Builders of small robot arms, walking robots and teaching kits need a smart serial bus servo: a ready-made joint that holds an angle, speed or current, and reports its position. It must fit brackets and horns they already own. It is a middle-priced product for dry indoor use, bolted to a metal bracket. Users replace worn gears themselves, with hand tools. They want black ends and a red middle, in a colour that does not flake when brackets are swapped.

The maker is a small precision machining firm. Its finest gear cutter is module 0.3, and it cannot finish a hardened bore as small as 2 mm.

| Target or limit | Value |
|---|---|
| Yearly volume | 5,000 |
| Stall torque at 12 V | 3.43 N·m (35 kg·cm), for moments |
| Rated torque | 0.85 N·m (0.87 kg on a 100 mm lever) in spells, taking 9.6 W |
| Unloaded speed at 12 V | 270°/s |
| Shortest link at stall | 25 mm |
| Travel, position | endless, 4,096 counts a turn |
| Backlash at output | 0.6° at most |
| Mass | 70.5 g |
| Room for the body | 45.5 × 25 × 35.5 mm, without output and idler stub |
| Horn seats, front and rear | 28.8 mm apart; a 20 mm disc turns on the front one |
| Bracket faces | 31.8 mm apart |
| Bracket threads | four M2 in front on 20.5 × 20.7 mm, four behind on 20.5 × 24.5 mm; nearest pairs 8.3 mm from the output axis |
| Output | 25-tooth spline, 5.9 mm across, M3 centre screw |
| Idler, in line behind | 6 mm stub for an M3 × 6 screw |
| Bus | two three-pin sockets, 2.5 mm pitch, to chain servos; flat brackets must clear them |

**Design reasoning**

**What stall does to a small box**

Stall sets the strength. On a 25 mm link, 3.43 N·m is a side force of 3.43 / 0.025 = 137 N on the spline. Rated load sets the heat, and the existing brackets set the outside. I measure levels along the output axis from midway between the horn seats, positive toward the spline.

**Motor and ratio**

A brushed iron-core motor, 18 mm across and 16 mm long, fits beside the output shaft. A coreless one would also fit, but costs more than a middle-priced servo wants. At 15,500 rpm, 270°/s (45 rpm) asks for about 345:1. With 92% assumed for each of four stages, stall needs 3.43 / (345 × 0.92⁴) = 13.9 mN·m. I specify 14 mN·m, which needs neodymium magnets in this size and leaves almost nothing over.

**Four stages folded over the motor**

Three equal stages would need about 7:1 each. A last pinion of 10 teeth at module 0.5 would then drive a 70-tooth wheel, 35 mm across, in a 25 mm case. Four stages fit: 68/9 × 63/12 × 46/10 × 34/18 = 344.7. The two fast stages use module 0.3, the finest the shop cuts, and the slow ones 0.4 and 0.5.

In a straight row the centre distances add up to 11.55 + 11.25 + 11.25 + 13 = 47 mm, longer than the case. So the train folds back. The first and third gears share a pin 13 mm below the output. The second gear stands almost over the motor, 0.3 mm off its axis. A post of the case covers the motor pinion and carries the second gear's lower bearing. The second wheel is a bell that hangs round this post to reach the first pinion.

**Teeth that survive a stall**

The last mesh carries 3.43 / 0.0085 = 404 N at the pitch circle. I estimate up to 740 MPa at the roots and 2,020 MPa on the flanks of the two slow meshes. The flanks can stand that for moments but not for a lifetime, so the gears are case-hardened 16MnCr5 and firmware must time the stall.

Each compound gear is a hobbed pinion pressed into a broached wheel, because a hob has no room to run out beside a larger wheel. The pinion's own teeth, turned down in height, fit a matching toothed hole. They carry the torque; the press only holds the wheel on its shoulder.

The motor pinion is 42CrMo4 as supplied, soft enough for the knurled motor shaft to bite.

**One thin pin, two loaded gears**

Both meshes push the third gear the same way, with 404 + 214 = 618 N. Its 6.8 mm bronze sleeve sees 618 / (2 × 6.8) = 45 MPa. The pin takes about 259 N at its lower bush, 2.6 mm from the sleeve's end: 259 × 2.6 / 0.785 = 860 MPa in bending there, and up to about 1,300 MPa further in if the sleeve spreads its load evenly. It is therefore hardened 420 stainless steel, ground to size. It is a push fit in flanged bronze bushes, so it lifts out by hand.

The first gear carries little. Its bore cannot be finished after hardening, so it is reamed to 2.03 mm beforehand. The second pinion is too slim to bore under a heavier load, and turns on its own journals.

**Output shaft and bearings**

Plain bushes would add play just where it counts fully as backlash, so the output runs in ball bearings on both sides of its gear. At stall on the short link, the front one takes 430 × 6.55 / 13.55 = 208 N from the gear, separating force included, and about 182 N from the link, some 390 N against a static rating of 440 N. The rear one takes about 270 N at worst, with the link pulling the other way, against 345 N.

The front bearing is the narrow 6 × 13 × 3.5 mm type. The third wheel reaches level 9.85 beneath it, so a 5 mm wide one would end at 14.85, through the horn seat at 14.4.

The spline is finer than module 0.3, so it is broached, and the broach runs out in a groove 5 mm across. Round the M3 thread that section sees 161 MPa in torsion. The exposed spline is nickel-plated.

**Position without a stop**

A potentiometer has a dead zone, so endless travel calls for a magnet on the output. A 6 × 2 mm magnet sits in a brass holder at the shaft's inner end, 0.7 mm from a 12-bit chip on the board.

**Board, sockets and leads**

One four-layer board lies behind the output shaft and stops short of the motor. It holds the controller, motor bridge, current shunt, thermistor, fuse and suppressor. Two short leads join it to the motor's terminals.

The two sockets end at level −15.8, 0.1 mm below the rear bracket face. A third post of the case backs the board when a plug is pushed in, and two lands in the rear cover hold it when one is pulled. The socket pins are good for 3 A and one stalled servo draws 2.8 A, so two stalled in one chain, at 5.6 A, overheat them. Each servo is therefore to come with a feed lead, not yet modelled, that holds a 3 A fuse, which the user can change. It must carry one stall, yet blow before the pins overheat, to be tested; a long chain needs several feeds, with the supply wire parted between them.

**A case in two colours and three sections**

Die casting would suit the pocketed shapes, but casting alloys do not take a clean dyed anodising, and paint flakes under brackets. So all three sections are milled from 6061-T6, with outer walls of 1 mm and pocket corners for a 3 mm cutter.

Two halves would put gears and electronics behind the same seam. Three let the middle case carry gears on one side of a deck and motor and board on the other. Two 18 mm dowels align both covers, and each has four M2 screws.

**Putting it together, and back into service**

Bearing, bushes and dowels are pressed into the middle case. The motor enters from behind and is screwed from the front. The first gear slides sideways under the post, and the pin follows. Then come second gear, output shaft, third gear and front cover. From behind go the magnet holder, board, leads and rear cover.

The second and third gears come out once the front cover is off. The first gear lies under the output gear, so it needs the shaft out. That means removing the board, unsoldering two leads and unscrewing the magnet holder.

**Check against the brief**

- **Stall torque:** 14 mN·m × 344.7 × 0.716 = 3.46 N·m on paper. To be tested on a motor sample, and on the middle pin, where about 1,300 MPa in bending leaves little over.
- **Rated torque and power:** 12 V × 0.8 A = 9.6 W. To be tested with the faster motor below, which takes more at full voltage, so the controller must hold the input to 9.6 W. Run steadily without a bracket, the air at the board could rise by about 70 K. The cut-out and the stall timer are firmware still to be written. Metal near 80 °C burns at a touch; at 55 °C it takes about 10 s. The cut-out, still noted at 80 °C in the model, must therefore trip when the case reaches 55 °C, at a thermistor setting still to be found by measuring the case; how long a spell at rated torque that leaves is to be tested.
- **Speed:** missed. 15,500 / 344.7 = 45 rpm, or 270°/s, before gear drag, so it will fall short. The motor must be wound faster, by an amount to be tested with gear drag, and left alone will pull harder and draw more at stall. The controller must hold it to 14 mN·m; with as much copper in the winding, that still takes about 2.8 A of the sockets' 3 A, to be tested.
- **25 mm link at stall:** to be tested; on paper the front bearing carries 390 N of its 440 N.
- **Holding angle, speed or current, and reporting position:** not shown; the firmware for servo loop and bus is still to be written.
- **Endless travel:** met, there is no stop. **4,096 counts:** to be tested.
- **Backlash:** the thinned teeth give about 0.27°, and play in pin and journals brings my estimate to 0.47°. To be tested.
- **Mass:** missed. I estimate 80 g; gears, bearings and motor are sized for stall. I see no cheap way to shed 9.5 g: will the buyer take 80 g?
- **Body:** met, 45.22 × 24.72 × 35 mm in a room of 45.5 × 25 × 35.5 mm.
- **Horn, spline and idler sizes:** met, with seats 2 × 14.4 = 28.8 mm apart, 25 teeth 5.9 mm across, an M3 centre thread and a 6 mm stub; the horn relief has a radius of 11.3 mm, the disc one of 10 mm.
- **Bracket faces and threads:** the faces are 2 × 15.9 = 31.8 mm apart and the threads lie as given, but panels 14 mm wide stand 1.2 mm above the front faces and 2.0 mm above the rear ones, so a bracket must be open there. Are the brackets that users own open there, and over the sockets? The buyer must say; if not, the panels must come down, the rear one over a shorter motor.
- **Bus sockets:** two with 2.5 mm pitch, as given, but clearance is not shown. They end 0.1 mm below the bracket face, and the usual ±10% on a 1 mm board can use that up. The board's posts must be shortened and the rear cover's lands raised to match, by an amount to be worked out from the sockets' tolerance and the magnet's gap. A bracket must also be open over them to let the plugs in.
- **Gear change with hand tools:** missed in part. The second and third gears come out with hand tools; the first gear, the shaft and the motor with its pinion also need a soldering iron. A plug must replace the two soldered joints at the board. Room for it there, contacts that bear the stall current, and a path for leads long enough to unplug have to be worked out.
- **Dry indoor use:** met; the seams have no seal.
- **Colour:** anodised black and red; wear under brackets to be tested.
- **Volume and price:** not costed; machine hours for 5,000 sets a year, and whether they allow a middle price, have to be worked out.

**Slow motor, soldered leads**

The faster motor with its current limit, the motor plug and the fused feed lead are not yet in the model that follows. All three hold up its release, and so do the sockets' height, the buyer's answers on mass and brackets, the unwritten firmware for servo loop, bus, cut-out and stall timer, and the tests of feed fuse and cut-out.

design.py (build123d, millimetres) builds the pieces and their assembly, and ends with product, the parts list, where each made piece names the folder of its shop programs. Its other words: bodies: what moves as one, the first standing still; joins: how the copies of a body hold; joints: a tree, each at 0 in the pose drawn; couples: gears, screws, belts and cables; cables: drawn only; order: each copy with the way it comes from, and how far; show: about six seconds of the product at work; yearly: how many are made in a year; spec: the ratings, loads, sizes and flows of such a product; drives: what moves each axis; tools: tool points with their payload. Part 1 of 2:

FILE: design.py
"""Serial bus servo, 12 V, 35 kg cm, 345:1, in a three-section aluminium case."""
import math
from collections import namedtuple
from functools import cache

from build123d import *


# Every piece lies with Z along the output axis, toward the spline; +Y is the top end, and the motor lies at -Y.

# ---- Case, outside
LENGTH, WIDTH, DEPTH = 45.22, 24.72, 35
TOP = 10.11  # output axis to the top end
BOTTOM = TOP - LENGTH
TOP_CORNER, LOW_CORNER, CORNER_R = 2.6, 1.5, 1.8
SEAT, LEDGE = 14.4, 15.9  # levels of horn seat and mounting ledge, alike in front and behind
FRONT_PANEL = 17.1
REAR_PANEL = FRONT_PANEL - DEPTH
FRONT_SEAM, REAR_SEAM = 8.6, -4.5
LEDGE_Y, LEDGE_R, RELIEF_R = -5.7, 1.2, 11.3  # the relief clears a 20 mm disc horn
PANEL_W, PANEL_R = 14, 0.7
EDGE, EDGE_STOP = 0.2, 1.5  # edge break; it ends short of each step, where the cutter has no room
RECESS_D, RECESS_DEEP, SHAFT_HOLE = 10.6, 0.3, 6.2  # the hole just passes the spline; the bearing's shield lies right behind it
NOTCH_W, NOTCH_DEEP = 2.1, 2.3
NOTCH_Y = 8.4  # centre of the notch's round end, beside the status lamp
STUB_D, STUB_LONG, STUB_R = 6, 3.8, 0.2
STUB_THREAD, STUB_DRILL = 6, 6.8  # blind, for the disc's M3x6 screw
MOUNT_X, MOUNT_Y, FRONT_PITCH, REAR_PITCH = 10.25, -8.3, 20.7, 24.5
MOUNT_THREAD, MOUNT_DRILL = 4, 5.2

# ---- Screws and dowels
M16, M2, M25, M3 = 1.6, 2, 2.5, 3
PITCH = {M16: 0.35, M2: 0.4, M25: 0.45, M3: 0.5}
CLEAR = {M16: 1.8, M2: 2.2}
SCREW_X, TOP_SCREW_Y, LOW_SCREW_X, LOW_SCREW_Y = 9.4, 7.1, 9.9, -32.8
REAR_SCREW_X, REAR_SCREW_Y = 9.8, -29.4  # countersunk, between the motor and the rear's lower mounting holes
COUNTERBORE, HEAD_SEAT = 4, 12.8
HEAD_D, HEAD_H = 3.5, 1.5
FRONT_SCREW, REAR_SCREW, LONG_SCREW, SMALL_SCREW = 10, 12, 16, 4  # lengths
FRONT_THREAD, REAR_THREAD, POST_THREAD, TAP_ROOM = 6.5, 4.5, 3.6, 1.1
SUNK_HEAD_D, SUNK_CONE_D, SUNK_BELOW = {M16: 3, M2: 3.8}, {M16: 3.6, M2: 4.4}, 0.05  # ISO 7046 heads
PIN_D, DOWEL_LONG, DOWEL_X, DOWEL_Y = 2, 18, 10.6, -19.4
DOWEL_SLIP, DOWEL_DEEP = 2.02, 3.4  # the covers' holes

# ---- Gear train: 68/9 x 63/12 x 46/10 x 34/18 = 345:1
# At stall the two slow meshes bear 610 and 740 MPa at the root, and 2020 and 1910 MPa on the flank.
# thinned: the mesh's backlash, all taken off the wheel; with the play of pin and journals it is 0.47 degrees at the output
Gear = namedtuple("Gear", "module teeth shift thinned", defaults=[0])
PRESSURE_ANGLE = 20
MOTOR_PINION, WHEEL_1 = Gear(0.3, 9, 0.4), Gear(0.3, 68, -0.4, 0.04)
PINION_1, WHEEL_2 = Gear(0.3, 12, 0.4), Gear(0.3, 63, -0.4, 0.03)
PINION_2, WHEEL_3 = Gear(0.4, 10, 0.45), Gear(0.4, 46, -0.325, 0.022)  # their shifts bring them to the second mesh's centres
PINION_3, OUTPUT_GEAR = Gear(0.5, 18, 0.2), Gear(0.5, 34, -0.2, 0.025)
# Bronze bushes and sleeve are sized again once they are pressed in. The pin stands still in its bushes, a push fit (H6/h5).
PIN_PLAY, JOURNAL_PLAY, SLEEVE_BORE = 0.002, 0.015, 2.01
FIRST_BORE = 2.03  # lightly loaded, and too small to hone: reamed wide before hardening
PRESS, BEARING_FIT = 0.02, 0.008  # interference on the diameter; the last is M7, for outer rings
COLLAR_D, THIRD_COLLAR_D, COLLAR = 3, 5, 0.15  # ground thrust collars, which keep the teeth's ends off the bronze
END_FLOAT, SHAFT_FLOAT = 0.2, 0.1  # of the gears on each axis, and of the output shaft
BREAK = 0.1  # chamfer on teeth and small bores
LEAD_IN = 0.3
# A compound gear: the pinion's teeth are turned down to a spigot, which is pressed into the broached wheel.
# spigot, pilot: major and minor diameter of the wheel's hole; seat: its length; level: the pinion's shoulder
Compound_gear = namedtuple("Compound_gear", "wheel pinion wheel_face pinion_face spigot pilot seat level")
FIRST = Compound_gear(WHEEL_1, PINION_1, 0.8, 1.4, 4, 3.4, 0.8, 1.5)
SECOND = Compound_gear(WHEEL_2, PINION_2, 1, 3.3, 4.6, 3.7, 1.2, 6.55)
THIRD = Compound_gear(WHEEL_3, PINION_3, 3, 3.75, 9.4, 8.3, 3, 6.85)
BELL_D, BELL_BORE, BELL_HIGH = 9.6, 8.2, 4.75  # the second wheel's raised hub, over the motor pinion
MOTOR_PINION_LEVEL, MOTOR_PINION_LONG = 0.4, 1.4
MIDDLE_PIN_Y = -OUTPUT_GEAR.module * (OUTPUT_GEAR.teeth + PINION_3.teeth) / 2
TOWER_Y = MIDDLE_PIN_Y - WHEEL_2.module * (WHEEL_2.teeth + PINION_1.teeth) / 2
MOTOR_Y = MIDDLE_PIN_Y - WHEEL_1.module * (WHEEL_1.teeth + MOTOR_PINION.teeth) / 2
# The middle pin slips into two flanged bushes, and lifts out; the second pinion turns on its own journals in two more.
MIDDLE_PIN_LONG, MIDDLE_PIN_LEVEL, JOURNAL_LONG, SLEEVE_LONG = 16.4, -2.9, 2.9, 6.8
BUSH_D, BUSH_LONG, FLANGE_D, FLANGE, BUSH_HOLE, SPOT_FACE_D = 3.5, 3, 4.5, 0.3, 3.3, 5
COVER_THRUST = THIRD.level + THIRD.seat + COLLAR + END_FLOAT / 2  # levels of the flanges' faces
TOWER_THRUST = SECOND.level - SECOND.seat - COLLAR - END_FLOAT / 2
FLOOR_THRUST = FIRST.level - FIRST.seat - COLLAR - END_FLOAT / 4

# ---- Output shaft. Spline: the 25T servo horn standard, 5.9 across, with an M3 centre screw
SPLINE_TEETH, SPLINE_D, SPLINE_ROOT, SPLINE_LAND = 25, 5.9, 5.1, 0.12
SPLINE_TIP, SPLINE_END, SPLINE_CHAMFER = 18.1, SEAT - RECESS_DEEP, 0.4
RUN_OUT_D, RUN_OUT_W = 5, 1  # a round groove behind the spline, inside the cover, where the broach runs out
RUN_OUT_LEVEL = SPLINE_END - RUN_OUT_W / 2
HORN_THREAD, HORN_DRILL, HORN_SINK = 6, 9.5, 3.7
# Static ratings 440 and 345 N; a stall against a 25 mm horn puts 395 and 270 N on them at most.
Bearing = namedtuple("Bearing", "bore outside width inner_ring level")
FRONT_BEARING, REAR_BEARING = Bearing(6, 13, 3.5, 7.6, 10.1), Bearing(4, 11, 4, 5.9, -3.7)  # narrow 686 and 694
FRONT_SHOULDER, REAR_SHOULDER = 6.7, 4.8
OUTPUT_LEVEL, OUTPUT_FACE, SHOULDER_R = 3.15, 3.4, 0.5
TAIL_LEVEL, TAIL_THREAD, TAIL_DRILL = -3.8, 4.2, 5  # the inner end, tapped M2.5 for the magnet holder
MAGNET_D, MAGNET_H, MAGNET_LEVEL = 6, 2, -6.45  # 0.7 from the encoder chip
CUP_FLATS, CUP_HIGH, HUB_D, GLUE = 7, 2.5, 4.6, 0.05
STUD_LONG, STUD_NECK, STUD_NECK_D = 3.6, 0.8, 1.9

# ---- Motor
MOTOR_D, CAN_LONG, CAP_D, CAP_LONG = 18, 14.5, 10, 1.5
MOTOR_FACE, MOTOR_BOSS_D, MOTOR_BOSS, MOTOR_SHAFT = -0.3, 4, 0.5, 1
KNURL_D, KNURL_RIBS, KNURL_LONG = 1.02, 12, 1  # only the crests of the shaft's straight knurl bed into the pinion's plain bore
MOTOR_SCREW_X, MOTOR_THREAD = 7.5, 2.9
LUG_ANGLE, LUG_W, LUG_OUT, LUG_LEVEL = 44, 1.2, 0.5, -13.9  # the terminals, at the can's side
LEAD_D, LEAD_X, LEAD_Y, LEAD_HOLE = 0.8, 8, -16.4, 0.7  # the leads, and their holes in the board

# ---- Case, inside
WALL, POCKET_R = 1, 1.6
SCREW_BOSS, HEAD_BOSS, MOUNT_BOSS, PIN_BOSS = 1.9, 2.65, 1.8, 1.7  # radii round screws, heads, bracket holes and dowels
DECK, GEAR_FLOOR, WHEEL_ROOM = 1.5, 0.4, 0.25
TOWER_D, TOWER_TOP, TOWER_BORE, TOWER_ROOF, WINDOW = 7.6, TOWER_THRUST - FLANGE, 4.05, 2.1, 1.4
CHAMBER_D, CHAMBER_WALL = 18.2, 0.8
BEARING_WALL, SEAT_RELIEF, SEAT_RELIEF_D, SHOULDER_HOLE = 0.8, 0.1, 11.6, 9.8
RIB_LEVEL, BUSH_BOSS_W = COVER_THRUST + FLANGE, 5.2
REAR_FLOOR, MOTOR_FLOOR = -13, -15
STUB_BOSS_D, STUB_FLOOR = 4.8, 0.6
POST_X, POST_Y, POST_R = 9, -1, 1.8
REST_R = 1.3  # a third post, between the sockets, takes the push of a plug
LAND_R, LAND_GAP = 4, 0.1  # two lands of the rear cover, beside the sockets, take its pull

# ---- Board and bus sockets (Molex 5267-03A, for 5264 plugs: ground, supply, data)
# The board ends short of the motor, and lies so far in that the sockets stay under the bracket face.
BOARD_LEVEL, BOARD_T, BOARD_GAP = -9.9, 1, 0.3
SOCKET_W, SOCKET_DEEP, SOCKET_HIGH, SOCKET_PITCH = 9.9, 4.9, 5.9, 2.5
SOCKET_X, SOCKET_Y, SOCKET_BACK = 5.5, -12.2, 1.8  # the middle pin, and the wall behind the pins
SOCKET_PIN, SOCKET_HOLE, SOCKET_PLAY = 0.7, 0.85, 0.35


def pair(x, y):
    return [(-x, y), (x, y)]


FRONT_MOUNTS = pair(MOUNT_X, MOUNT_Y) + pair(MOUNT_X, MOUNT_Y - FRONT_PITCH)
REAR_MOUNTS = pair(MOUNT_X, MOUNT_Y) + pair(MOUNT_X, MOUNT_Y - REAR_PITCH)
TOP_SCREWS, LOW_SCREWS, LOW_REAR_SCREWS = pair(SCREW_X, TOP_SCREW_Y), pair(LOW_SCREW_X, LOW_SCREW_Y), pair(REAR_SCREW_X, REAR_SCREW_Y)
FRONT_SCREWS, REAR_SCREWS = TOP_SCREWS + LOW_SCREWS, TOP_SCREWS + LOW_REAR_SCREWS
DOWELS, POSTS, SOCKETS = pair(DOWEL_X, DOWEL_Y), pair(POST_X, POST_Y), pair(SOCKET_X, SOCKET_Y)
MOTOR_SCREWS, LEADS = pair(MOTOR_SCREW_X, MOTOR_Y), pair(LEAD_X, LEAD_Y)
AXIS, MIDDLE_PIN, TOWER, MOTOR = (0, 0), (0, MIDDLE_PIN_Y), (0, TOWER_Y), (0, MOTOR_Y)
BOARD_FRONT, LAND_LEVEL = BOARD_LEVEL + BOARD_T, BOARD_LEVEL - LAND_GAP
STUB_END = -SEAT - STUB_LONG
STUB_BOSS_TOP = STUB_END + STUB_DRILL + STUB_FLOOR
COUNTERSINK = {size: across + 2 * SUNK_BELOW for size, across in SUNK_CONE_D.items()}
SOCKET_MID_Y = SOCKET_Y + SOCKET_BACK - SOCKET_DEEP / 2
REAR_PANEL_Y = SOCKET_MID_Y - SOCKET_DEEP / 2 - SOCKET_PLAY - WALL
DOWN = (0, 0, -1)
STANDING, HANGING = (Align.CENTER, Align.CENTER, Align.MIN), (Align.CENTER, Align.CENTER, Align.MAX)


def at(points, z):
    return [(x, y, z) for x, y in points]


# ---- Plans of the case
@cache
def outline():
    with BuildSketch() as plan:
        with Locations((0, TOP - LENGTH / 2)):
            Rectangle(WIDTH, LENGTH)
        chamfer(plan.vertices().group_by(Axis.Y)[-1], TOP_CORNER)
        chamfer(plan.vertices().group_by(Axis.Y)[0], LOW_CORNER)
        fillet(plan.vertices(), CORNER_R)
    return plan.sketch


def below(y, width=2 * WIDTH):
    with BuildSketch() as plan:
        with Locations((0, y)):
            Rectangle(width, LENGTH, align=(Align.CENTER, Align.MAX))
    return plan.sketch


@cache
def corner_pockets():
    """The open pockets of the two lower front screws."""
    size = 2 * COUNTERBORE
    with BuildSketch() as plan:
        with Locations(*pair(LOW_SCREW_X + (size - COUNTERBORE) / 2, LOW_SCREW_Y - (size - COUNTERBORE) / 2)):
            RectangleRounded(size, size, COUNTERBORE / 2)
    return plan.sketch


@cache
def ledge_plan(front):
    with BuildSketch() as plan:
        add(outline())
        add(below(LEDGE_Y), mode=Mode.INTERSECT)
        Circle(RELIEF_R, mode=Mode.SUBTRACT)
        if front:
            add(corner_pockets(), mode=Mode.SUBTRACT)
            fillet([v for v in plan.vertices() if abs(v.X) > WIDTH / 2 - 0.01 and v.Y < MOTOR_Y], LEDGE_R)
            fillet(plan.vertices().group_by(Axis.Y)[0], PANEL_R)
    return plan.sketch


@cache
def panel_plan(front):
    """In front the panel runs up to the horn relief; behind, it ends at the sockets."""
    with BuildSketch() as plan:
        add(ledge_plan(False))
        add(below(LEDGE_Y if front else REAR_PANEL_Y, PANEL_W), mode=Mode.INTERSECT)
        fillet([v for v in plan.vertices() if abs(v.X) > PANEL_W / 2 - 0.01], PANEL_R)
    return plan.sketch


def pocket(bosses, keep=None, leave=None, gap=0):
    """The room inside the wall that a cutter reaches between bosses [(points, radius)]; keep and leave bound its centre."""
    with BuildSketch() as reach:
        with Locations((0, TOP - LENGTH / 2)):
            Rectangle(WIDTH - 2 * (WALL + POCKET_R), LENGTH - 2 * (WALL + POCKET_R))
        for points, radius in bosses:
            with Locations(*points):
                Circle(radius + POCKET_R, mode=Mode.SUBTRACT)
        if keep:
            add(keep, mode=Mode.INTERSECT)
        if leave:
            add(leave, mode=Mode.SUBTRACT)
    with BuildSketch() as plan:
        for face in reach.faces():
            add(Face(face.outer_wire().offset_2d(POCKET_R - gap)))
    return plan.sketch


def bush_boss(end, grow=0):
    """The rib that runs from the output bearing to a pin bush."""
    with BuildSketch() as plan:
        SlotCenterPoint((0, end[1] / 2), end, BUSH_BOSS_W + 2 * grow)
    return plan.sketch


FRONT_BOSSES = [(FRONT_SCREWS, HEAD_BOSS), (FRONT_MOUNTS, MOUNT_BOSS), (DOWELS, PIN_BOSS)]
MIDDLE_BOSSES = [(FRONT_SCREWS, SCREW_BOSS), (DOWELS, PIN_BOSS)]
BAY_BOSSES = [(TOP_SCREWS + POSTS, SCREW_BOSS), (DOWELS, PIN_BOSS), ([MOTOR], CHAMBER_D / 2 + CHAMBER_WALL), ([AXIS], REAR_BEARING.outside / 2 + BEARING_WALL)]
REAR_BOSSES = [(TOP_SCREWS, HEAD_BOSS), (LOW_REAR_SCREWS + REAR_MOUNTS, MOUNT_BOSS), (DOWELS, PIN_BOSS)]
LANDS = [(pair(MOUNT_X, MOUNT_Y), LAND_R)]


@cache
def front_room():
    """As deep as the rib; the bosses give way to the third wheel."""
    with BuildSketch() as plan:
        add(pocket(FRONT_BOSSES))
        with Locations(MIDDLE_PIN):
            Circle(tip_r(WHEEL_3) + WHEEL_ROOM)
    return plan.sketch


@cache
def front_seat_room():
    """Round the bearing housing and the rib that carries both pin bushes."""
    return pocket(FRONT_BOSSES + [([AXIS], FRONT_BEARING.outside / 2 + BEARING_WALL)], below(TOP_SCREW_Y - HEAD_BOSS), bush_boss(TOWER, POCKET_R))


@cache
def front_ledge_room():
    return pocket(FRONT_BOSSES + [([AXIS], RELIEF_R + WALL)], below(MOUNT_Y), bush_boss(TOWER, POCKET_R))


@cache
def front_panel_room():
    return pocket([([AXIS], RELIEF_R + WALL)], below(MOUNT_Y, PANEL_W - 2 * (WALL + POCKET_R)), bush_boss(TOWER, POCKET_R))


@cache
def gear_room():
    return pocket(MIDDLE_BOSSES)


@cache
def wheel_room():
    """The lower floor, for the first wheel; it is open toward the top so that the wheel slides in under the tower."""
    with BuildSketch() as plan:
        add(pocket(MIDDLE_BOSSES, leave=below(MIDDLE_PIN_Y + POCKET_R)))
        with Locations(MIDDLE_PIN):
            Circle(WHEEL_ROOM_R)
    return plan.sketch


@cache
def bay():
    """The pockets beside the rear bearing and the middle pin."""
    return pocket(BAY_BOSSES, leave=below(DOWEL_Y) + bush_boss(MIDDLE_PIN, POCKET_R))


@cache
def rear_room():
    return pocket(REAR_BOSSES)


@cache
def rear_seat_room():
    """Behind the board, between the two lands."""
    return pocket(REAR_BOSSES + LANDS)


@cache
def rear_ledge_room():
    return pocket(REAR_BOSSES + LANDS, below(SOCKET_MID_Y))


@cache
def rear_panel_room():
    """It takes the motor's brush cap."""
    return pocket([], below(REAR_PANEL_Y - WALL - POCKET_R, PANEL_W - 2 * (WALL + POCKET_R)))


@cache
def board_plan():
    """It passes the motor's terminals on its way in."""
    return pocket(REAR_BOSSES + [([MOTOR], MOTOR_D / 2 + LUG_OUT)], leave=below(DOWEL_Y), gap=BOARD_GAP)


@cache
def socket_window():
    """From wall to wall, so that its round corners clear the sockets."""
    with BuildSketch() as plan:
        with Locations((0, SOCKET_MID_Y)):
            RectangleRounded(WIDTH - 2 * WALL, SOCKET_DEEP + 2 * SOCKET_PLAY, POCKET_R)
    return plan.sketch


@cache
def notch_plan():
    with BuildSketch() as plan:
        SlotCenterPoint((0, TOP), (0, NOTCH_Y), NOTCH_W)
    return plan.sketch


def tier(plan, start, end, plain=None):
    """One step of a cover with its outer edge broken, except within plain, where the next step is in the cutter's way."""
    way = (0, 0, math.copysign(1, end - start))
    with BuildPart() as step:
        extrude(Pos(0, 0, start) * plan, abs(end - start), dir=way)
        chamfer(step.edges().filter_by_position(Axis.Z, end - 0.01, end + 0.01), EDGE)
        if plain:
            extrude(Pos(0, 0, start) * (plan & plain), abs(end - start), dir=way)
    return step.part


def cut(plan, start, end):
    """The room that a plan takes between two levels."""
    with BuildPart() as room:
        extrude(Pos(0, 0, min(start, end)) * plan, abs(end - start), dir=(0, 0, 1))
    return room.part


def hole(d, start, end, thread=0, size=0, mouth=0):
    """A hole from one level to another, with a thread of that size and length, and a chamfer at its mouth."""
    way, first = math.copysign(1, end - start), (size or d) / 2
    points = [(0, 0), (first + mouth, 0)] + [(first, mouth)] * bool(mouth) + [(first, thread), (d / 2, thread)] * bool(thread)
    points += [(d / 2, abs(end - start)), (0, abs(end - start))]
    with BuildPart() as room:
        revolve(section([(r, start + way * z) for r, z in points]), Axis.Z)
    return room.part


def tapped(size, start, way, thread, drilled, mouth=0):
    return hole(size - PITCH[size], start, start + way * drilled, thread, size, mouth)


def section(points):
    """Half of a turned piece's section, from (radius, z) points."""
    with BuildSketch(Plane.XZ) as half:
        with BuildLine():
            Polyline(*points, close=True)
        make_face()
    return half.sketch


# ---- Gear teeth
def tip_r(gear):
    return gear.module * (gear.teeth / 2 + 1 + gear.shift)


def root_r(gear):
    return tip_r(gear) - 2.25 * gear.module


WHEEL_ROOM_R = tip_r(WHEEL_1) + WHEEL_ROOM


def half_tooth(gear, r):
    """Half the angle that an involute tooth takes at radius r."""
    pressure, pitch_r = math.radians(PRESSURE_ANGLE), gear.module * gear.teeth / 2
    roll = math.acos(min(pitch_r * math.cos(pressure) / r, 1))
    thick = gear.module * (math.pi / 2 + 2 * gear.shift * math.tan(pressure)) - gear.thinned
    return thick / 2 / pitch_r + math.tan(pressure) - pressure - math.tan(roll) + roll


def polar(r, angle):
    return (r * math.cos(angle), r * math.sin(angle))


@cache
def teeth(gear):
    """A gear's outline, with one tooth on +X."""
    root, tip, step = root_r(gear), tip_r(gear), 2 * math.pi / gear.teeth
    base = gear.module * gear.teeth / 2 * math.cos(math.radians(PRESSURE_ANGLE))
    foot = base if base > root + 0.02 else root
    rise, fall = ([polar(r, side * half_tooth(gear, r)) for r in (foot, (foot + tip) / 2, tip)] for side in (-1, 1))
    before, after, following = (polar(root, a) for a in (-half_tooth(gear, foot), half_tooth(gear, foot), step - half_tooth(gear, foot)))
    with BuildLine() as tooth:
        ThreePointArc(*rise)
        Line(rise[-1], fall[-1])
        ThreePointArc(*fall)
        Line(after, following)
        if foot > root:
            Line(before, rise[0])
            Line(fall[0], after)
    with BuildSketch() as plan:
        make_face([edge.rotate(Axis.Z, 360 * k / gear.teeth) for k in range(gear.teeth) for edge in tooth.edges()])
    return plan.sketch


def broach_points(pair_of):
    """The wheel's hole: the form of the pinion's shortened teeth, tight on their flanks and tips."""
    gear, inner, outer = pair_of.pinion, pair_of.pilot / 2, pair_of.spigot / 2
    flank = [(r, half_tooth(gear, r) - PRESS / 4 / r) for r in (inner, (inner + outer) / 2, outer)]
    tooth = [(r, -a) for r, a in flank] + flank[::-1]
    return [polar(r, a + 2 * math.pi * k / gear.teeth) for k in range(gear.teeth) for r, a in tooth]


def broached(pair_of):
    with BuildSketch() as plan:
        Polygon(*broach_points(pair_of), align=None)
    return plan.sketch


# ---- Case
def make_front_cover():
    bearing_top = FRONT_BEARING.level + FRONT_BEARING.width
    with BuildPart() as cover:
        add(tier(outline(), FRONT_SEAM, SEAT, below(LEDGE_Y + EDGE_STOP)))
        add(tier(ledge_plan(True), SEAT, LEDGE, below(0, PANEL_W + 2 * EDGE_STOP)))
        add(tier(panel_plan(True), LEDGE, FRONT_PANEL))
        add(hole(RECESS_D, SEAT, SEAT - RECESS_DEEP, mouth=BREAK), mode=Mode.SUBTRACT)
        # Gear room, with the bearing housing and bush rib standing in it
        add(cut(front_room(), FRONT_SEAM, RIB_LEVEL), mode=Mode.SUBTRACT)
        add(cut(front_seat_room(), RIB_LEVEL, SEAT - WALL), mode=Mode.SUBTRACT)
        add(cut(front_ledge_room(), SEAT - WALL, LEDGE - WALL), mode=Mode.SUBTRACT)
        add(cut(front_panel_room(), LEDGE - WALL, FRONT_PANEL - WALL), mode=Mode.SUBTRACT)
        add(hole(FRONT_BEARING.outside - BEARING_FIT, RIB_LEVEL, bearing_top, mouth=LEAD_IN), mode=Mode.SUBTRACT)
        add(hole(SEAT_RELIEF_D, bearing_top, bearing_top + SEAT_RELIEF), mode=Mode.SUBTRACT)
        add(hole(SHAFT_HOLE, bearing_top, SEAT), mode=Mode.SUBTRACT)
        with Locations(MIDDLE_PIN, TOWER):
            add(hole(BUSH_D, RIB_LEVEL, RIB_LEVEL + BUSH_HOLE, mouth=EDGE), mode=Mode.SUBTRACT)
        with Locations(*DOWELS):
            add(hole(DOWEL_SLIP, FRONT_SEAM, FRONT_SEAM + DOWEL_DEEP, mouth=LEAD_IN), mode=Mode.SUBTRACT)
        # Case screws and bracket holes
        with Locations(*FRONT_SCREWS):
            add(hole(CLEAR[M2], FRONT_SEAM, LEDGE), mode=Mode.SUBTRACT)
        with Locations(*TOP_SCREWS):
            add(hole(COUNTERBORE, SEAT, HEAD_SEAT), mode=Mode.SUBTRACT)
        with Locations(*FRONT_MOUNTS):
            add(tapped(M2, LEDGE, -1, MOUNT_THREAD, MOUNT_DRILL, BREAK), mode=Mode.SUBTRACT)
    return cover.part


def make_middle_case():
    spot_face = FLOOR_THRUST - FLANGE
    with BuildPart() as case:
        add(cut(outline(), REAR_SEAM, FRONT_SEAM))
        # Gear side: deck, the tower over the motor pinion, and the window where the first wheel meets it
        add(cut(gear_room(), DECK, FRONT_SEAM), mode=Mode.SUBTRACT)
        with Locations((*TOWER, DECK)):
            Cylinder(TOWER_D / 2, TOWER_TOP - DECK, align=STANDING)
        add(cut(wheel_room(), GEAR_FLOOR, GEAR_FLOOR + WINDOW), mode=Mode.SUBTRACT)
        add(hole(REAR_BEARING.outside - BEARING_FIT, GEAR_FLOOR, REAR_BEARING.level, mouth=EDGE), mode=Mode.SUBTRACT)
        add(hole(SHOULDER_HOLE, REAR_BEARING.level, REAR_SEAM), mode=Mode.SUBTRACT)
        with Locations(MIDDLE_PIN):
            add(hole(SPOT_FACE_D, GEAR_FLOOR, spot_face), mode=Mode.SUBTRACT)
            add(hole(BUSH_D, spot_face, spot_face - BUSH_HOLE, mouth=EDGE), mode=Mode.SUBTRACT)
        with Locations(TOWER):
            add(hole(BUSH_D, TOWER_TOP, GEAR_FLOOR, mouth=EDGE), mode=Mode.SUBTRACT)
        with Locations(MOTOR):
            add(hole(TOWER_BORE, MOTOR_FACE, TOWER_ROOF), mode=Mode.SUBTRACT)
        with Locations(*MOTOR_SCREWS):
            add(hole(CLEAR[M16], DECK, MOTOR_FACE, mouth=(COUNTERSINK[M16] - CLEAR[M16]) / 2), mode=Mode.SUBTRACT)
        # Motor side: chamber, pockets and the board's posts
        with Locations(MOTOR):
            add(hole(CHAMBER_D, REAR_SEAM, MOTOR_FACE, mouth=EDGE), mode=Mode.SUBTRACT)
        add(cut(bay(), REAR_SEAM, MOTOR_FACE), mode=Mode.SUBTRACT)
        with Locations(*at(POSTS, REAR_SEAM)):
            Cylinder(POST_R, REAR_SEAM - BOARD_FRONT, align=HANGING)
        with Locations((*MIDDLE_PIN, REAR_SEAM)):
            Cylinder(REST_R, REAR_SEAM - BOARD_FRONT, align=HANGING)
        with Locations(*POSTS):
            add(tapped(M2, BOARD_FRONT, 1, POST_THREAD, POST_THREAD + TAP_ROOM), mode=Mode.SUBTRACT)
        # Dowels and the screws of both covers
        with Locations(*DOWELS):
            add(hole(PIN_D, FRONT_SEAM, REAR_SEAM, mouth=EDGE), mode=Mode.SUBTRACT)
        with Locations(*FRONT_SCREWS):
            add(tapped(M2, FRONT_SEAM, -1, FRONT_THREAD, FRONT_THREAD + TAP_ROOM), mode=Mode.SUBTRACT)
        with Locations(*TOP_SCREWS):
            add(tapped(M2, REAR_SEAM, 1, REAR_THREAD, REAR_THREAD + TAP_ROOM), mode=Mode.SUBTRACT)
        with Locations(*LOW_REAR_SCREWS):
            add(hole(M2, REAR_SEAM, DECK), mode=Mode.SUBTRACT)
    return case.part


SUNK_SEAT = (COUNTERSINK[M2] - COUNTERBORE) / 2 - LEDGE  # where the lower rear screws' countersinks begin


def make_rear_cover():
    with BuildPart() as cover:
        add(tier(outline(), REAR_SEAM, -SEAT, below(LEDGE_Y + EDGE_STOP)))
        add(tier(ledge_plan(False), -SEAT, -LEDGE, below(0, PANEL_W + 2 * EDGE_STOP)))
        add(tier(panel_plan(False), -LEDGE, REAR_PANEL))
        add(cut(notch_plan(), -SEAT, -SEAT + NOTCH_DEEP), mode=Mode.SUBTRACT)
        # Idler stub
        with Locations((0, 0, -SEAT)):
            Cylinder(STUB_D / 2, STUB_LONG, align=HANGING)
        fillet([e for e in cover.edges(Select.LAST).filter_by(GeomType.CIRCLE).group_by(Axis.Z)[-1] if e.radius == STUB_D / 2], STUB_R)
        chamfer(cover.edges().group_by(Axis.Z)[0], LEAD_IN)
        # Room for the board, the motor and its brush cap; the stub's boss; the socket window
        add(cut(rear_room(), REAR_SEAM, LAND_LEVEL), mode=Mode.SUBTRACT)
        add(cut(rear_seat_room(), LAND_LEVEL, REAR_FLOOR), mode=Mode.SUBTRACT)
        add(cut(rear_ledge_room(), REAR_FLOOR, MOTOR_FLOOR), mode=Mode.SUBTRACT)
        add(cut(rear_panel_room(), MOTOR_FLOOR, REAR_PANEL + WALL), mode=Mode.SUBTRACT)
        with Locations((0, 0, REAR_FLOOR)):
            Cylinder(STUB_BOSS_D / 2, STUB_BOSS_TOP - REAR_FLOOR, align=STANDING)
        add(tapped(M3, STUB_END, 1, STUB_THREAD, STUB_DRILL), mode=Mode.SUBTRACT)
        add(cut(socket_window(), LAND_LEVEL, -LEDGE), mode=Mode.SUBTRACT)
        # Dowels, case screws and bracket holes
        with Locations(*DOWELS):
            add(hole(DOWEL_SLIP, REAR_SEAM, REAR_SEAM - DOWEL_DEEP, mouth=LEAD_IN), mode=Mode.SUBTRACT)
        with Locations(*TOP_SCREWS):
            add(hole(CLEAR[M2], REAR_SEAM, -HEAD_SEAT), mode=Mode.SUBTRACT)
            add(hole(COUNTERBORE, -LEDGE, -HEAD_SEAT), mode=Mode.SUBTRACT)
        with Locations(*LOW_REAR_SCREWS):
            add(hole(COUNTERBORE, -LEDGE, SUNK_SEAT), mode=Mode.SUBTRACT)
            add(hole(CLEAR[M2], SUNK_SEAT, REAR_SEAM, mouth=(COUNTERBORE - CLEAR[M2]) / 2), mode=Mode.SUBTRACT)
        with Locations(*REAR_MOUNTS):
            add(tapped(M2, -LEDGE, 1, MOUNT_THREAD, MOUNT_DRILL, BREAK), mode=Mode.SUBTRACT)
    return cover.part


# ---- Shaft and gears
def shaft_front():
    """Turned outline of the output shaft from the spline's tip to the gear."""
    spline, journal, shoulder, tip = SPLINE_D / 2, FRONT_BEARING.bore / 2, FRONT_SHOULDER / 2, tip_r(OUTPUT_GEAR)
    seat, face, lead = FRONT_BEARING.level - SHAFT_FLOAT, OUTPUT_LEVEL + OUTPUT_FACE, SPLINE_END - RUN_OUT_W
    return [(spline - SPLINE_CHAMFER, SPLINE_TIP), (spline, SPLINE_TIP - SPLINE_CHAMFER), (spline, lead + BREAK), (journal, lead - BREAK),
            (journal, seat), (shoulder, seat), (shoulder, face), (tip - BREAK, face), (tip, face - BREAK)]


def shaft_rear():
    """The same from the magnet's end to the gear."""
    journal, shoulder, tip = REAR_BEARING.bore / 2, REAR_SHOULDER / 2, tip_r(OUTPUT_GEAR)
    seat = REAR_BEARING.level + REAR_BEARING.width
    return [(journal - EDGE, TAIL_LEVEL), (journal, TAIL_LEVEL + EDGE), (journal, seat), (shoulder, seat), (shoulder, OUTPUT_LEVEL),
            (tip - BREAK, OUTPUT_LEVEL), (tip, OUTPUT_LEVEL + BREAK)]


def gaps(gear):
    """What the hob takes out."""
    with BuildSketch() as plan:
        Circle(tip_r(gear) + 1)
        add(teeth(gear), mode=Mode.SUBTRACT)
    return plan.sketch


def spline_points():
    flank = [(r, SPLINE_LAND / 2 / r) for r in (SPLINE_D / 2, SPLINE_ROOT / 2)]
    (tip, crest), (root, gap), step = *flank, 2 * math.pi / SPLINE_TEETH
    return [polar(r, k * step + a) for k in range(SPLINE_TEETH) for r, a in ((tip, -crest), (tip, crest), (root, step / 2 - gap), (root, step / 2 + gap))]


def make_output_shaft():
    with BuildPart() as shaft:
        revolve(section([(0, SPLINE_TIP), *shaft_front(), *shaft_rear()[::-1], (0, TAIL_LEVEL)]), Axis.Z)
        on_gear = shaft.edges().filter_by(GeomType.CIRCLE).filter_by_position(Axis.Z, OUTPUT_LEVEL - 0.01, OUTPUT_LEVEL + OUTPUT_FACE + 0.01)
        fillet([edge for edge in on_gear if edge.radius < root_r(OUTPUT_GEAR)], SHOULDER_R)
        add(cut(gaps(OUTPUT_GEAR), OUTPUT_LEVEL, OUTPUT_LEVEL + OUTPUT_FACE), mode=Mode.SUBTRACT)
        with Locations((0, 0, RUN_OUT_LEVEL)):
            Torus((RUN_OUT_D + RUN_OUT_W) / 2, RUN_OUT_W / 2, mode=Mode.SUBTRACT)
        with BuildSketch(Plane.XY.offset(RUN_OUT_LEVEL)):
            Circle(SPLINE_D)
            Polygon(*spline_points(), align=None, mode=Mode.SUBTRACT)
        extrude(amount=SPLINE_TIP - RUN_OUT_LEVEL, mode=Mode.SUBTRACT)
        add(hole(M3 - PITCH[M3], SPLINE_TIP, SPLINE_TIP - HORN_DRILL, HORN_THREAD, M3, (HORN_SINK - M3) / 2), mode=Mode.SUBTRACT)
        add(tapped(M25, TAIL_LEVEL, 1, TAIL_THREAD, TAIL_DRILL, BREAK), mode=Mode.SUBTRACT)
    return shaft.part


def spigot_end(pair_of, collar):
    """From the thrust collar over the spigot to the far end of the teeth; the shoulder is at z = 0."""
    spigot, tip, end = (pair_of.spigot + PRESS) / 2, tip_r(pair_of.pinion), -pair_of.seat
    return [(collar / 2, end - COLLAR), (collar / 2, end), (spigot - BREAK, end), (spigot, end + BREAK), (spigot, 0), (tip, 0), (tip, pair_of.pinion_face)]


def far_collar(pair_of):
    return [(COLLAR_D / 2, pair_of.pinion_face), (COLLAR_D / 2, pair_of.pinion_face + COLLAR)]


def journal(shoulder, way):
    """From the end of one of the second pinion's journals to its shoulder."""
    r, end = (PIN_D - JOURNAL_PLAY) / 2, shoulder + way * JOURNAL_LONG
    return [(r - EDGE, end), (r, end - way * EDGE), (r, shoulder)]


FIRST_BLANK = spigot_end(FIRST, COLLAR_D) + far_collar(FIRST)
SECOND_BLANK = journal(-SECOND.seat - COLLAR, -1) + spigot_end(SECOND, COLLAR_D) + far_collar(SECOND) + journal(SECOND.pinion_face + COLLAR, 1)[::-1]
THIRD_BLANK = spigot_end(THIRD, THIRD_COLLAR_D)


def pinion(pair_of, blank, bore=0):
    low, high = blank[0][1], blank[-1][1]
    with BuildPart() as part:
        revolve(section([(0, low), *blank, (0, high)]), Axis.Z)
        add(cut(gaps(pair_of.pinion), low, high), mode=Mode.SUBTRACT)
        if bore:
            add(hole(bore, low, 0, mouth=BREAK), mode=Mode.SUBTRACT)
            add(hole(bore, high, 0, mouth=BREAK), mode=Mode.SUBTRACT)
    return part.part


def flat_wheel(pair_of):
    tip, back = tip_r(pair_of.wheel), -pair_of.wheel_face
    with BuildPart() as wheel:
        revolve(section([(0, 0), (tip - BREAK, 0), (tip, -BREAK), (tip, back), (0, back)]), Axis.Z)
        add(cut(gaps(pair_of.wheel), back, 0), mode=Mode.SUBTRACT)
        add(toothed_hole(pair_of), mode=Mode.SUBTRACT)
    return wheel.part


def toothed_hole(pair_of):
    """The broached hole of a wheel, with a lead-in on its teeth."""
    with BuildPart() as room:
        extrude(broached(pair_of), pair_of.seat, dir=DOWN)
        Cone(pair_of.pilot / 2 - BREAK, pair_of.pilot / 2 + EDGE, BREAK + EDGE, align=HANGING)
    return room.part


def make_first_pinion():
    return pinion(FIRST, FIRST_BLANK, FIRST_BORE)


def make_second_pinion():
    return pinion(SECOND, SECOND_BLANK)


def make_third_pinion():
    return pinion(THIRD, THIRD_BLANK, BUSH_D)


def make_first_wheel():
    return flat_wheel(FIRST)


def make_second_wheel():
    with BuildPart() as wheel:
        extrude(Pos(0, 0, -BELL_HIGH) * teeth(WHEEL_2), SECOND.wheel_face, dir=(0, 0, 1))
        Cylinder(BELL_D / 2, BELL_HIGH, align=HANGING)
        chamfer(wheel.edges().group_by(Axis.Z)[-1], EDGE)
        add(hole(BELL_BORE, -BELL_HIGH, -SECOND.seat, mouth=EDGE), mode=Mode.SUBTRACT)
        add(toothed_hole(SECOND), mode=Mode.SUBTRACT)
    return wheel.part


def make_third_wheel():
    return flat_wheel(THIRD)


def make_motor_pinion():
    with BuildPart() as part:
        extrude(teeth(MOTOR_PINION), MOTOR_PINION_LONG, dir=(0, 0, 1))
        add(hole(MOTOR_SHAFT, 0, MOTOR_PINION_LONG, mouth=BREAK), mode=Mode.SUBTRACT)
    return part.part


def make_middle_gear_pin():
    return rod(PIN_D - PIN_PLAY, MIDDLE_PIN_LONG)


def make_pin_bush():
    """The flange's thrust face is at z = 0."""
    with BuildPart() as bush:
        Cylinder((BUSH_D + PRESS) / 2, BUSH_LONG, align=STANDING)
        chamfer(bush.edges().group_by(Axis.Z)[-1], EDGE)
        Cylinder(FLANGE_D / 2, FLANGE, align=STANDING)
        add(hole(PIN_D, 0, BUSH_LONG, mouth=BREAK), mode=Mode.SUBTRACT)
    return bush.part


def make_gear_sleeve():
    """The third gear's bearing. Its face at z = 0 is pressed flush with the pinion's, and meets the first pinion's collar."""
    with BuildPart() as sleeve:
        Cylinder((BUSH_D + PRESS) / 2, SLEEVE_LONG, align=STANDING)
        chamfer(sleeve.edges().group_by(Axis.Z)[-1], EDGE)
        add(hole(SLEEVE_BORE, 0, SLEEVE_LONG, mouth=BREAK), mode=Mode.SUBTRACT)
    return sleeve.part


HOLDER_SEAT = TAIL_LEVEL - MAGNET_LEVEL


def make_magnet_holder():
    """A hexagon cup on an M2.5 stud; the magnet's face is at z = 0."""
    with BuildPart() as holder:
        with BuildSketch():
            RegularPolygon(CUP_FLATS / 2, 6, major_radius=False)
        extrude(amount=CUP_HIGH)
        Cylinder(HUB_D / 2, HOLDER_SEAT, align=STANDING)
        Cylinder(STUD_NECK_D / 2, HOLDER_SEAT + STUD_NECK, align=STANDING)
        with Locations((0, 0, HOLDER_SEAT + STUD_NECK)):
            Cylinder(M25 / 2, STUD_LONG - STUD_NECK, align=STANDING)
        chamfer(holder.edges().group_by(Axis.Z)[-1], LEAD_IN)
        add(hole(MAGNET_D + GLUE, 0, MAGNET_H, mouth=BREAK), mode=Mode.SUBTRACT)
    return holder.part


# ---- Board
def socket_pins():
    return [(x + k * SOCKET_PITCH, y) for x, y in SOCKETS for k in (-1, 0, 1)]


def make_control_board():
    with BuildPart() as board:
        extrude(board_plan(), BOARD_T, dir=(0, 0, 1))
        for points, d in ((POSTS, CLEAR[M2]), (LEADS, LEAD_HOLE), (socket_pins(), SOCKET_HOLE)):
            with Locations(*points):
                Hole(d / 2)
    return board.part


# ---- Bought parts
def make_socket():
    """Stands on z = 0 with its middle pin at the origin; two slots in the far wall key the plug."""
    wall, floor, tail = 0.6, 1.3, BOARD_T + 1
    middle = SOCKET_DEEP / 2 - SOCKET_BACK
    with BuildPart() as socket:
        with Locations((0, middle, 0)):
            Box(SOCKET_W, SOCKET_DEEP, SOCKET_HIGH, align=STANDING)
        with Locations((0, middle, floor)):
            Box(SOCKET_W - 2 * wall, SOCKET_DEEP - 2 * wall, SOCKET_HIGH, align=STANDING, mode=Mode.SUBTRACT)
        with Locations(*at(pair(SOCKET_PITCH, SOCKET_DEEP - SOCKET_BACK), floor)):
            Box(1.2, 3 * wall, SOCKET_HIGH, align=STANDING, mode=Mode.SUBTRACT)
        with Locations((0, 0, -tail)), GridLocations(SOCKET_PITCH, 0, 3, 1):
            Cylinder(SOCKET_PIN / 2, tail + SOCKET_HIGH - wall, align=STANDING)
    return socket.part


END_PLATE, ARMATURE_D, ARMATURE_LONG, COMMUTATOR_D, COMMUTATOR_LONG, AIR = 1, 12.5, 10, 3, 2.5, 0.2


def make_motor_stator():
    """Can, brush cap and terminals, with the mounting face at z = 0; magnets and brushes are one solid with it"""
    with BuildPart() as can:
        Cylinder(MOTOR_D / 2, CAN_LONG, align=HANGING)
        fillet(can.edges().group_by(Axis.Z)[-1], 0.5)
        Cylinder(CAP_D / 2, CAN_LONG + CAP_LONG, align=HANGING)
        Cylinder(MOTOR_BOSS_D / 2, MOTOR_BOSS, align=STANDING)
        with Locations((0, 0, LUG_LEVEL - MOTOR_FACE)), PolarLocations(MOTOR_D / 2, 2, 90 - LUG_ANGLE, 2 * LUG_ANGLE, endpoint=True):
            Box(2 * LUG_OUT, LUG_W, LUG_W)
        add(hole(ARMATURE_D + 2 * AIR, -END_PLATE, -END_PLATE - ARMATURE_LONG - 2 * AIR), mode=Mode.SUBTRACT)
        add(hole(COMMUTATOR_D + 2 * AIR, -END_PLATE, -END_PLATE - ARMATURE_LONG - COMMUTATOR_LONG - 2 * AIR), mode=Mode.SUBTRACT)
        add(hole(MOTOR_SHAFT + 0.04, MOTOR_BOSS, -CAN_LONG - CAP_LONG), mode=Mode.SUBTRACT)
        with Locations(*pair(MOTOR_SCREW_X, 0)):
            Hole(M16 / 2, MOTOR_THREAD)
    return can.part


def make_motor_rotor():
    """The shaft's rear end lies open, so that an anvil backs it while the pinion is pressed on, flush with its tip."""
    tip = MOTOR_PINION_LEVEL + MOTOR_PINION_LONG - MOTOR_FACE
    with BuildPart() as rotor:
        with Locations((0, 0, tip)):
            Cylinder(MOTOR_SHAFT / 2, tip + CAN_LONG + CAP_LONG, align=HANGING)
        chamfer(rotor.edges().group_by(Axis.Z)[-1], BREAK)
        with Locations((0, 0, tip - EDGE)):
            Cylinder(KNURL_D / 2, KNURL_LONG, align=HANGING)
        with BuildSketch(Plane.XY.offset(tip - EDGE)):
            with PolarLocations(KNURL_D / 2, KNURL_RIBS):
                RegularPolygon(BREAK, 4)
        extrude(amount=-KNURL_LONG, mode=Mode.SUBTRACT)
        with Locations((0, 0, -END_PLATE - AIR)):
            Cylinder(ARMATURE_D / 2, ARMATURE_LONG, align=HANGING)
            Cylinder(COMMUTATOR_D / 2, ARMATURE_LONG + COMMUTATOR_LONG, align=HANGING)
    return rotor.part


def inner_ring(bearing):
    with BuildPart() as ring:
        Cylinder(bearing.inner_ring / 2, bearing.width, align=STANDING)
        Hole(bearing.bore / 2)
    return ring.part


def outer_ring(bearing):
    """With its balls, cage and shields."""
    with BuildPart() as ring:
        Cylinder(bearing.outside / 2, bearing.width, align=STANDING)
        chamfer(ring.edges().filter_by(GeomType.CIRCLE), EDGE)
        Hole(bearing.inner_ring / 2 + 0.15)
    return ring.part


def rod(d, long, edge=EDGE):
    with BuildPart() as part:
        Cylinder(d / 2, long, align=STANDING)
        chamfer(part.edges().filter_by(GeomType.CIRCLE), edge)
    return part.part


def case_screw(long):
    """M2 with a small pan head and a T6 six-lobe socket."""
    with BuildPart() as screw:
        Cylinder(HEAD_D / 2, HEAD_H, align=STANDING)
        fillet(screw.edges().group_by(Axis.Z)[-1], 0.7)
        Cylinder(M2 / 2, long, align=HANGING)
        chamfer(screw.edges().group_by(Axis.Z)[0], EDGE)
        with BuildSketch(Plane.XY.offset(HEAD_H)):
            Circle(0.9)
            with PolarLocations(0.97, 6):
                Circle(0.33, mode=Mode.SUBTRACT)
        extrude(amount=-0.9, mode=Mode.SUBTRACT)
    return screw.part


def sunk_screw(size, long):
    """Countersunk, with a cross recess."""
    r, top, cone = size / 2, SUNK_HEAD_D[size] / 2, SUNK_CONE_D[size] / 2
    with BuildPart() as screw:
        revolve(section([(0, 0), (top, 0), (top, top - cone), (r, r - cone), (r, EDGE - long), (r - EDGE, -long), (0, -long)]), Axis.Z)
        with PolarLocations(0, 2, angular_range=180):
            Box(top, 0.4, 0.6, align=HANGING, mode=Mode.SUBTRACT)
    return screw.part

# ---- Places
STAND = Location((0, 0, -BOTTOM), (90, 0, 0))


def place(point, level, turn=0, flip=False):
    return STAND * Pos(*point, level) * Rot(0, 0, turn) * Rot(180 * flip, 0, 0)


def meshed(wheel, wheel_turn, toward, small):
    """The turn at which a pinion, lying in the direction toward from its wheel, has its teeth in the wheel's gaps."""
    return (toward + 180 + (toward - wheel_turn) * wheel.teeth / small.teeth + 180 / small.teeth) % (360 / small.teeth)


THIRD_TURN = meshed(OUTPUT_GEAR, 0, -90, PINION_3)
SECOND_TURN = meshed(WHEEL_3, THIRD_TURN, -90, PINION_2)
FIRST_TURN = meshed(WHEEL_2, SECOND_TURN, 90, PINION_1)
MOTOR_TURN = meshed(WHEEL_1, FIRST_TURN, -90, MOTOR_PINION)

if __name__ == "__main__":
    front_screw, rear_screw, long_screw = case_screw(FRONT_SCREW), case_screw(REAR_SCREW), sunk_screw(M2, LONG_SCREW)
    motor_screw, board_screw = sunk_screw(M16, SMALL_SCREW), case_screw(SMALL_SCREW)
    bushes = [place(MIDDLE_PIN, COVER_THRUST), place(TOWER, COVER_THRUST), place(MIDDLE_PIN, FLOOR_THRUST, flip=True), place(TOWER, TOWER_THRUST, flip=True)]
    bush, dowel, socket = make_pin_bush(), rod(PIN_D, DOWEL_LONG), make_socket()
    assembly = Compound(children=[
        STAND * make_middle_case(),  # Middle case-1
        STAND * make_front_cover(),  # Front cover-1
        STAND * make_rear_cover(),  # Rear cover-1
        STAND * make_output_shaft(),  # Output shaft-1
        place(MIDDLE_PIN, THIRD.level, THIRD_TURN, flip=True) * make_third_pinion(),  # Third pinion-1
        place(MIDDLE_PIN, THIRD.level, THIRD_TURN, flip=True) * make_third_wheel(),  # Third wheel-1
        place(MIDDLE_PIN, THIRD.level - THIRD.pinion_face) * make_gear_sleeve(),  # Gear sleeve-1
        place(TOWER, SECOND.level, SECOND_TURN) * make_second_pinion(),  # Second pinion-1
        place(TOWER, SECOND.level, SECOND_TURN) * make_second_wheel(),  # Second wheel-1
        place(MIDDLE_PIN, FIRST.level, FIRST_TURN) * make_first_pinion(),  # First pinion-1
        place(MIDDLE_PIN, FIRST.level, FIRST_TURN) * make_first_wheel(),  # First wheel-1
        place(MOTOR, MOTOR_PINION_LEVEL, MOTOR_TURN) * make_motor_pinion(),  # Motor pinion-1
        place(MOTOR, MOTOR_FACE) * make_motor_stator(),  # Motor stator-1
        place(MOTOR, MOTOR_FACE) * make_motor_rotor(),  # Motor rotor-1
        place(MIDDLE_PIN, MIDDLE_PIN_LEVEL) * make_middle_gear_pin(),  # Middle gear pin-1
        *[seat * bush for seat in bushes],  # Pin bush
        *[place(p, (FRONT_SEAM + REAR_SEAM - DOWEL_LONG) / 2) * dowel for p in DOWELS],  # Case dowel
        place(AXIS, FRONT_BEARING.level) * outer_ring(FRONT_BEARING),  # Front bearing outer ring-1
        place(AXIS, FRONT_BEARING.level) * inner_ring(FRONT_BEARING),  # Front bearing inner ring-1
        place(AXIS, REAR_BEARING.level) * outer_ring(REAR_BEARING),  # Rear bearing outer ring-1
        place(AXIS, REAR_BEARING.level) * inner_ring(REAR_BEARING),  # Rear bearing inner ring-1
        place(AXIS, MAGNET_LEVEL) * make_magnet_holder(),  # Magnet holder-1
        place(AXIS, MAGNET_LEVEL) * rod(MAGNET_D, MAGNET_H),  # Encoder magnet-1
        place(AXIS, BOARD_LEVEL) * make_control_board(),  # Control board-1
        *[place(p, BOARD_LEVEL, flip=True) * socket for p in SOCKETS],  # Bus socket
        *[place(p, HEAD_SEAT if p in TOP_SCREWS else SEAT) * front_screw for p in FRONT_SCREWS],  # Front screw
        *[place(p, -HEAD_SEAT, flip=True) * rear_screw for p in TOP_SCREWS],  # Rear screw
        *[place(p, SUNK_BELOW - LEDGE, flip=True) * long_screw for p in LOW_REAR_SCREWS],  # Lower rear screw
        *[place(p, DECK - SUNK_BELOW) * motor_screw for p in MOTOR_SCREWS],  # Motor screw
        *[place(p, BOARD_LEVEL, flip=True) * board_screw for p in POSTS],  # Board screw
    ])


def spot(point, level):
    return list(place(point, level).position)


def thread(male, size, start, end, point=AXIS):
    return {"male": male, "d": size, "pitch": PITCH[size], "from": [*point, start], "to": [*point, end]}


def made(folder, material, finish):
    return {"folder": folder, "material": material, "finish": finish}


def hinge(name, body, point, level):
    return {"name": name, "type": "hinge", "on": "case", "moves": body, "at": spot(point, level), "axis": FRONT}


def mesh(follows, drive, small, wheel, copies):
    return {"follows": follows, "drive": drive, "ratio": -wheel.teeth / small.teeth, "between": copies}


def put(way, *copies, travel=30):
    return [{"put": [copy], "from": way, "travel": travel} for copy in copies]


def copies(name, count):
    return [f"{name}-{k + 1}" for k in range(count)]


def motor_lead(side, finish):
    """From a terminal on the can's side, forward into its hole in the board."""
    x, y = polar(MOTOR_D / 2 + LUG_OUT, math.radians(90 - side * LUG_ANGLE))
    lug, pad = place((x, MOTOR_Y + y), LUG_LEVEL).position, place((side * LEAD_X, LEAD_Y), BOARD_LEVEL).position
    chord = (pad - lug).normalized()
    leaving = 2 * chord.dot(Vector(FRONT)) * chord - Vector(FRONT)
    return {"d": LEAD_D, "finish": finish, "through": [["case", list(lug), list(leaving)], ["case", list(pad), FRONT]]}


FRONT, REAR = [0, -1, 0], [0, 1, 0]
# The case is milled from wrought bar, since a die casting takes no dyed anodising.
ALUMINIUM, GEAR_STEEL, PIN_STEEL = "aluminium 6061-T6", "case-hardening steel 16MnCr5", "stainless steel 420"
TOUGH_STEEL = "alloy steel 42CrMo4"  # as sold, 30 HRC: hard enough for the first mesh, soft enough for the shaft's knurl
BRONZE = "phosphor bronze"
BLACK, RED = "#23252c anodised aluminium", "#c8283c anodised aluminium"
MOTOR_NAME = "brushed iron-core DC motor 18 x 16, neodymium magnets, knurled shaft, 12 V, 15500 rpm, 2.8 A and 14 mN m at stall"
FRONT_BEARING_NAME, REAR_BEARING_NAME = "shielded ball bearing 686ZZ-W3.5, 6 x 13 x 3.5", "shielded ball bearing 694ZZ, 4 x 11 x 4"
BUSHES = copies("Pin bush", 4)  # two in the front cover, two in the middle case
RATED, STALL = 0.85, 3.43  # N m at the spline

product = {
    "name": "Serial bus servo, 12 V, 35 kg cm",
    "yearly": 5000,
    "pieces": {
        "Middle case": made("middle_case", ALUMINIUM, RED),
        "Front cover": made("front_cover", ALUMINIUM, BLACK),
        "Rear cover": made("rear_cover", ALUMINIUM, BLACK),
        "Output shaft": {**made("output_shaft", GEAR_STEEL, "#d2d2ce nickel"),
                         "threads": [thread(False, M3, SPLINE_TIP, SPLINE_TIP - HORN_THREAD), thread(False, M25, TAIL_LEVEL, TAIL_LEVEL + TAIL_THREAD)]},
        "Third pinion": made("third_pinion", GEAR_STEEL, "steel"),
        "Third wheel": made("third_wheel", GEAR_STEEL, "steel"),
        "Second pinion": made("second_pinion", GEAR_STEEL, "steel"),
        "Second wheel": made("second_wheel", GEAR_STEEL, "steel"),
        "First pinion": made("first_pinion", GEAR_STEEL, "steel"),
        "First wheel": made("first_wheel", GEAR_STEEL, "steel"),
        "Motor pinion": made("motor_pinion", TOUGH_STEEL, "steel"),
        "Middle gear pin": made("middle_gear_pin", PIN_STEEL, "stainless steel"),
        "Pin bush": made("pin_bush", BRONZE, "bronze"),
        "Gear sleeve": made("gear_sleeve", BRONZE, "bronze"),
        "Magnet holder": {**made("magnet_holder", "brass C360", "brass"), "threads": [thread(True, M25, HOLDER_SEAT + STUD_NECK, HOLDER_SEAT + STUD_LONG)]},
        "Control board": made("control_board", "FR4", "green plastic"),
        "Motor stator": {"bought": MOTOR_NAME, "material": "steel", "finish": "zinc steel", "grams": 10.5,
                         "threads": [thread(False, M16, 0, -MOTOR_THREAD, p) for p in pair(MOTOR_SCREW_X, 0)]},
        "Motor rotor": {"bought": MOTOR_NAME, "material": "steel", "finish": "copper", "grams": 6.5},
        "Case dowel": {"bought": f"ISO2338 {PIN_D}x{DOWEL_LONG}"},
        "Front bearing outer ring": {"bought": FRONT_BEARING_NAME, "material": "steel", "finish": "steel", "grams": 1.4},
        "Front bearing inner ring": {"bought": FRONT_BEARING_NAME, "material": "steel", "finish": "steel", "grams": 0.5},
        "Rear bearing outer ring": {"bought": REAR_BEARING_NAME, "material": "steel", "finish": "steel", "grams": 1.25},
        "Rear bearing inner ring": {"bought": REAR_BEARING_NAME, "material": "steel", "finish": "steel", "grams": 0.45},
        "Encoder magnet": {"bought": f"diametric disc magnet {MAGNET_D} x {MAGNET_H}, NdFeB N35SH, 150 C", "material": "NdFeB", "finish": "chrome", "grams": 0.42},
        "Bus socket": {"bought": "Molex 5267-03A header, 3 pins, 2.5 mm, 3 A", "material": "PA6", "finish": "white plastic", "grams": 0.25},
        "Front screw": {"bought": "six-lobe pan head screw M2x10, head 3.5", "material": "steel", "finish": "blackened steel", "threads": [thread(True, M2, 0, -FRONT_SCREW)]},
        "Rear screw": {"bought": "six-lobe pan head screw M2x12, head 3.5", "material": "steel", "finish": "blackened steel", "threads": [thread(True, M2, 0, -REAR_SCREW)]},
        "Lower rear screw": {"bought": "countersunk screw ISO 7046 M2x16", "material": "steel", "finish": "blackened steel",
                             "threads": [thread(True, M2, (M2 - SUNK_CONE_D[M2]) / 2, -LONG_SCREW)]},
        "Motor screw": {"bought": "countersunk screw ISO 7046 M1.6x4", "material": "steel", "finish": "zinc steel",
                        "threads": [thread(True, M16, (M16 - SUNK_CONE_D[M16]) / 2, -SMALL_SCREW)]},
        "Board screw": {"bought": "six-lobe pan head screw M2x4, head 3.5", "material": "steel", "finish": "blackened steel", "threads": [thread(True, M2, 0, -SMALL_SCREW)]},
    },
    "bodies": {
        "case": ["Middle case-1"],
        "output": ["Output shaft-1", "Front bearing inner ring-1", "Rear bearing inner ring-1", "Magnet holder-1", "Encoder magnet-1"],
        "third gear": ["Third pinion-1", "Third wheel-1", "Gear sleeve-1"],
        "second gear": ["Second pinion-1", "Second wheel-1"],
        "first gear": ["First pinion-1", "First wheel-1"],
        "rotor": ["Motor rotor-1", "Motor pinion-1"],
    },
    # Every screw and the magnet holder are set with removable thread locker, and teeth and bushes are greased; neither is drawn
    "joins": [
        # The teeth of each spigot carry the torque; the press only keeps the wheel on its shoulder.
        *[[f"{n} pinion-1", f"{n} wheel-1", "press"] for n in ("First", "Second", "Third")],
        ["Gear sleeve-1", "Third pinion-1", "press"],
        ["Motor pinion-1", "Motor rotor-1", "press"],  # on the shaft's knurl
        # The dowels are m6 in H7, a light drive fit, and are shut in by the covers; drawn at size
        *[[c, "Middle case-1", "press"] for c in ["Rear bearing outer ring-1", *BUSHES[2:], *copies("Case dowel", 2)]],
        *[[c, "Front cover-1", "press"] for c in ["Front bearing outer ring-1", *BUSHES[:2]]],
        # The inner rings are a push fit on h5 journals, so that the front cover lifts off the shaft
        *[[f"{n} bearing inner ring-1", "Output shaft-1", "press"] for n in ("Front", "Rear")],
        ["Encoder magnet-1", "Magnet holder-1", "glue"],  # epoxy, good to 120 C
        *[[c, "Control board-1", "solder"] for c in copies("Bus socket", 2)],
    ],
    # The output has no stop: 4096 counts a turn, endless in speed and current mode.
    "joints": [
        hinge("output", "output", AXIS, OUTPUT_LEVEL),
        hinge("third gear", "third gear", MIDDLE_PIN, THIRD.level),
        hinge("second gear", "second gear", TOWER, SECOND.level),
        hinge("first gear", "first gear", MIDDLE_PIN, FIRST.level),
        hinge("motor", "rotor", MOTOR, MOTOR_FACE),
    ],
    "couples": [
        mesh("third gear", "output", PINION_3, OUTPUT_GEAR, ["Third pinion-1", "Output shaft-1"]),
        mesh("second gear", "third gear", PINION_2, WHEEL_3, ["Second pinion-1", "Third wheel-1"]),
        mesh("first gear", "second gear", PINION_1, WHEEL_2, ["First pinion-1", "Second wheel-1"]),
        mesh("motor", "first gear", MOTOR_PINION, WHEEL_1, ["Motor pinion-1", "First wheel-1"]),
    ],
    # 14 mN m x 345 at 92% a stage gives the stall torque, and 0.8 A the rated one; 15500 rpm / 345 is 270 degrees a second.
    "drives": [{"joint": "output", "by": ["Motor stator-1", "Motor rotor-1"], "rated": RATED, "peak": STALL, "speed": 270, "brake": False}],
    # The payload is what the rated torque holds on a 100 mm lever; the lever is the user's, so it hangs at the spline
    "tools": [{"on": "Output shaft-1", "at": spot(AXIS, SPLINE_TIP), "payload_kg": 0.87}],
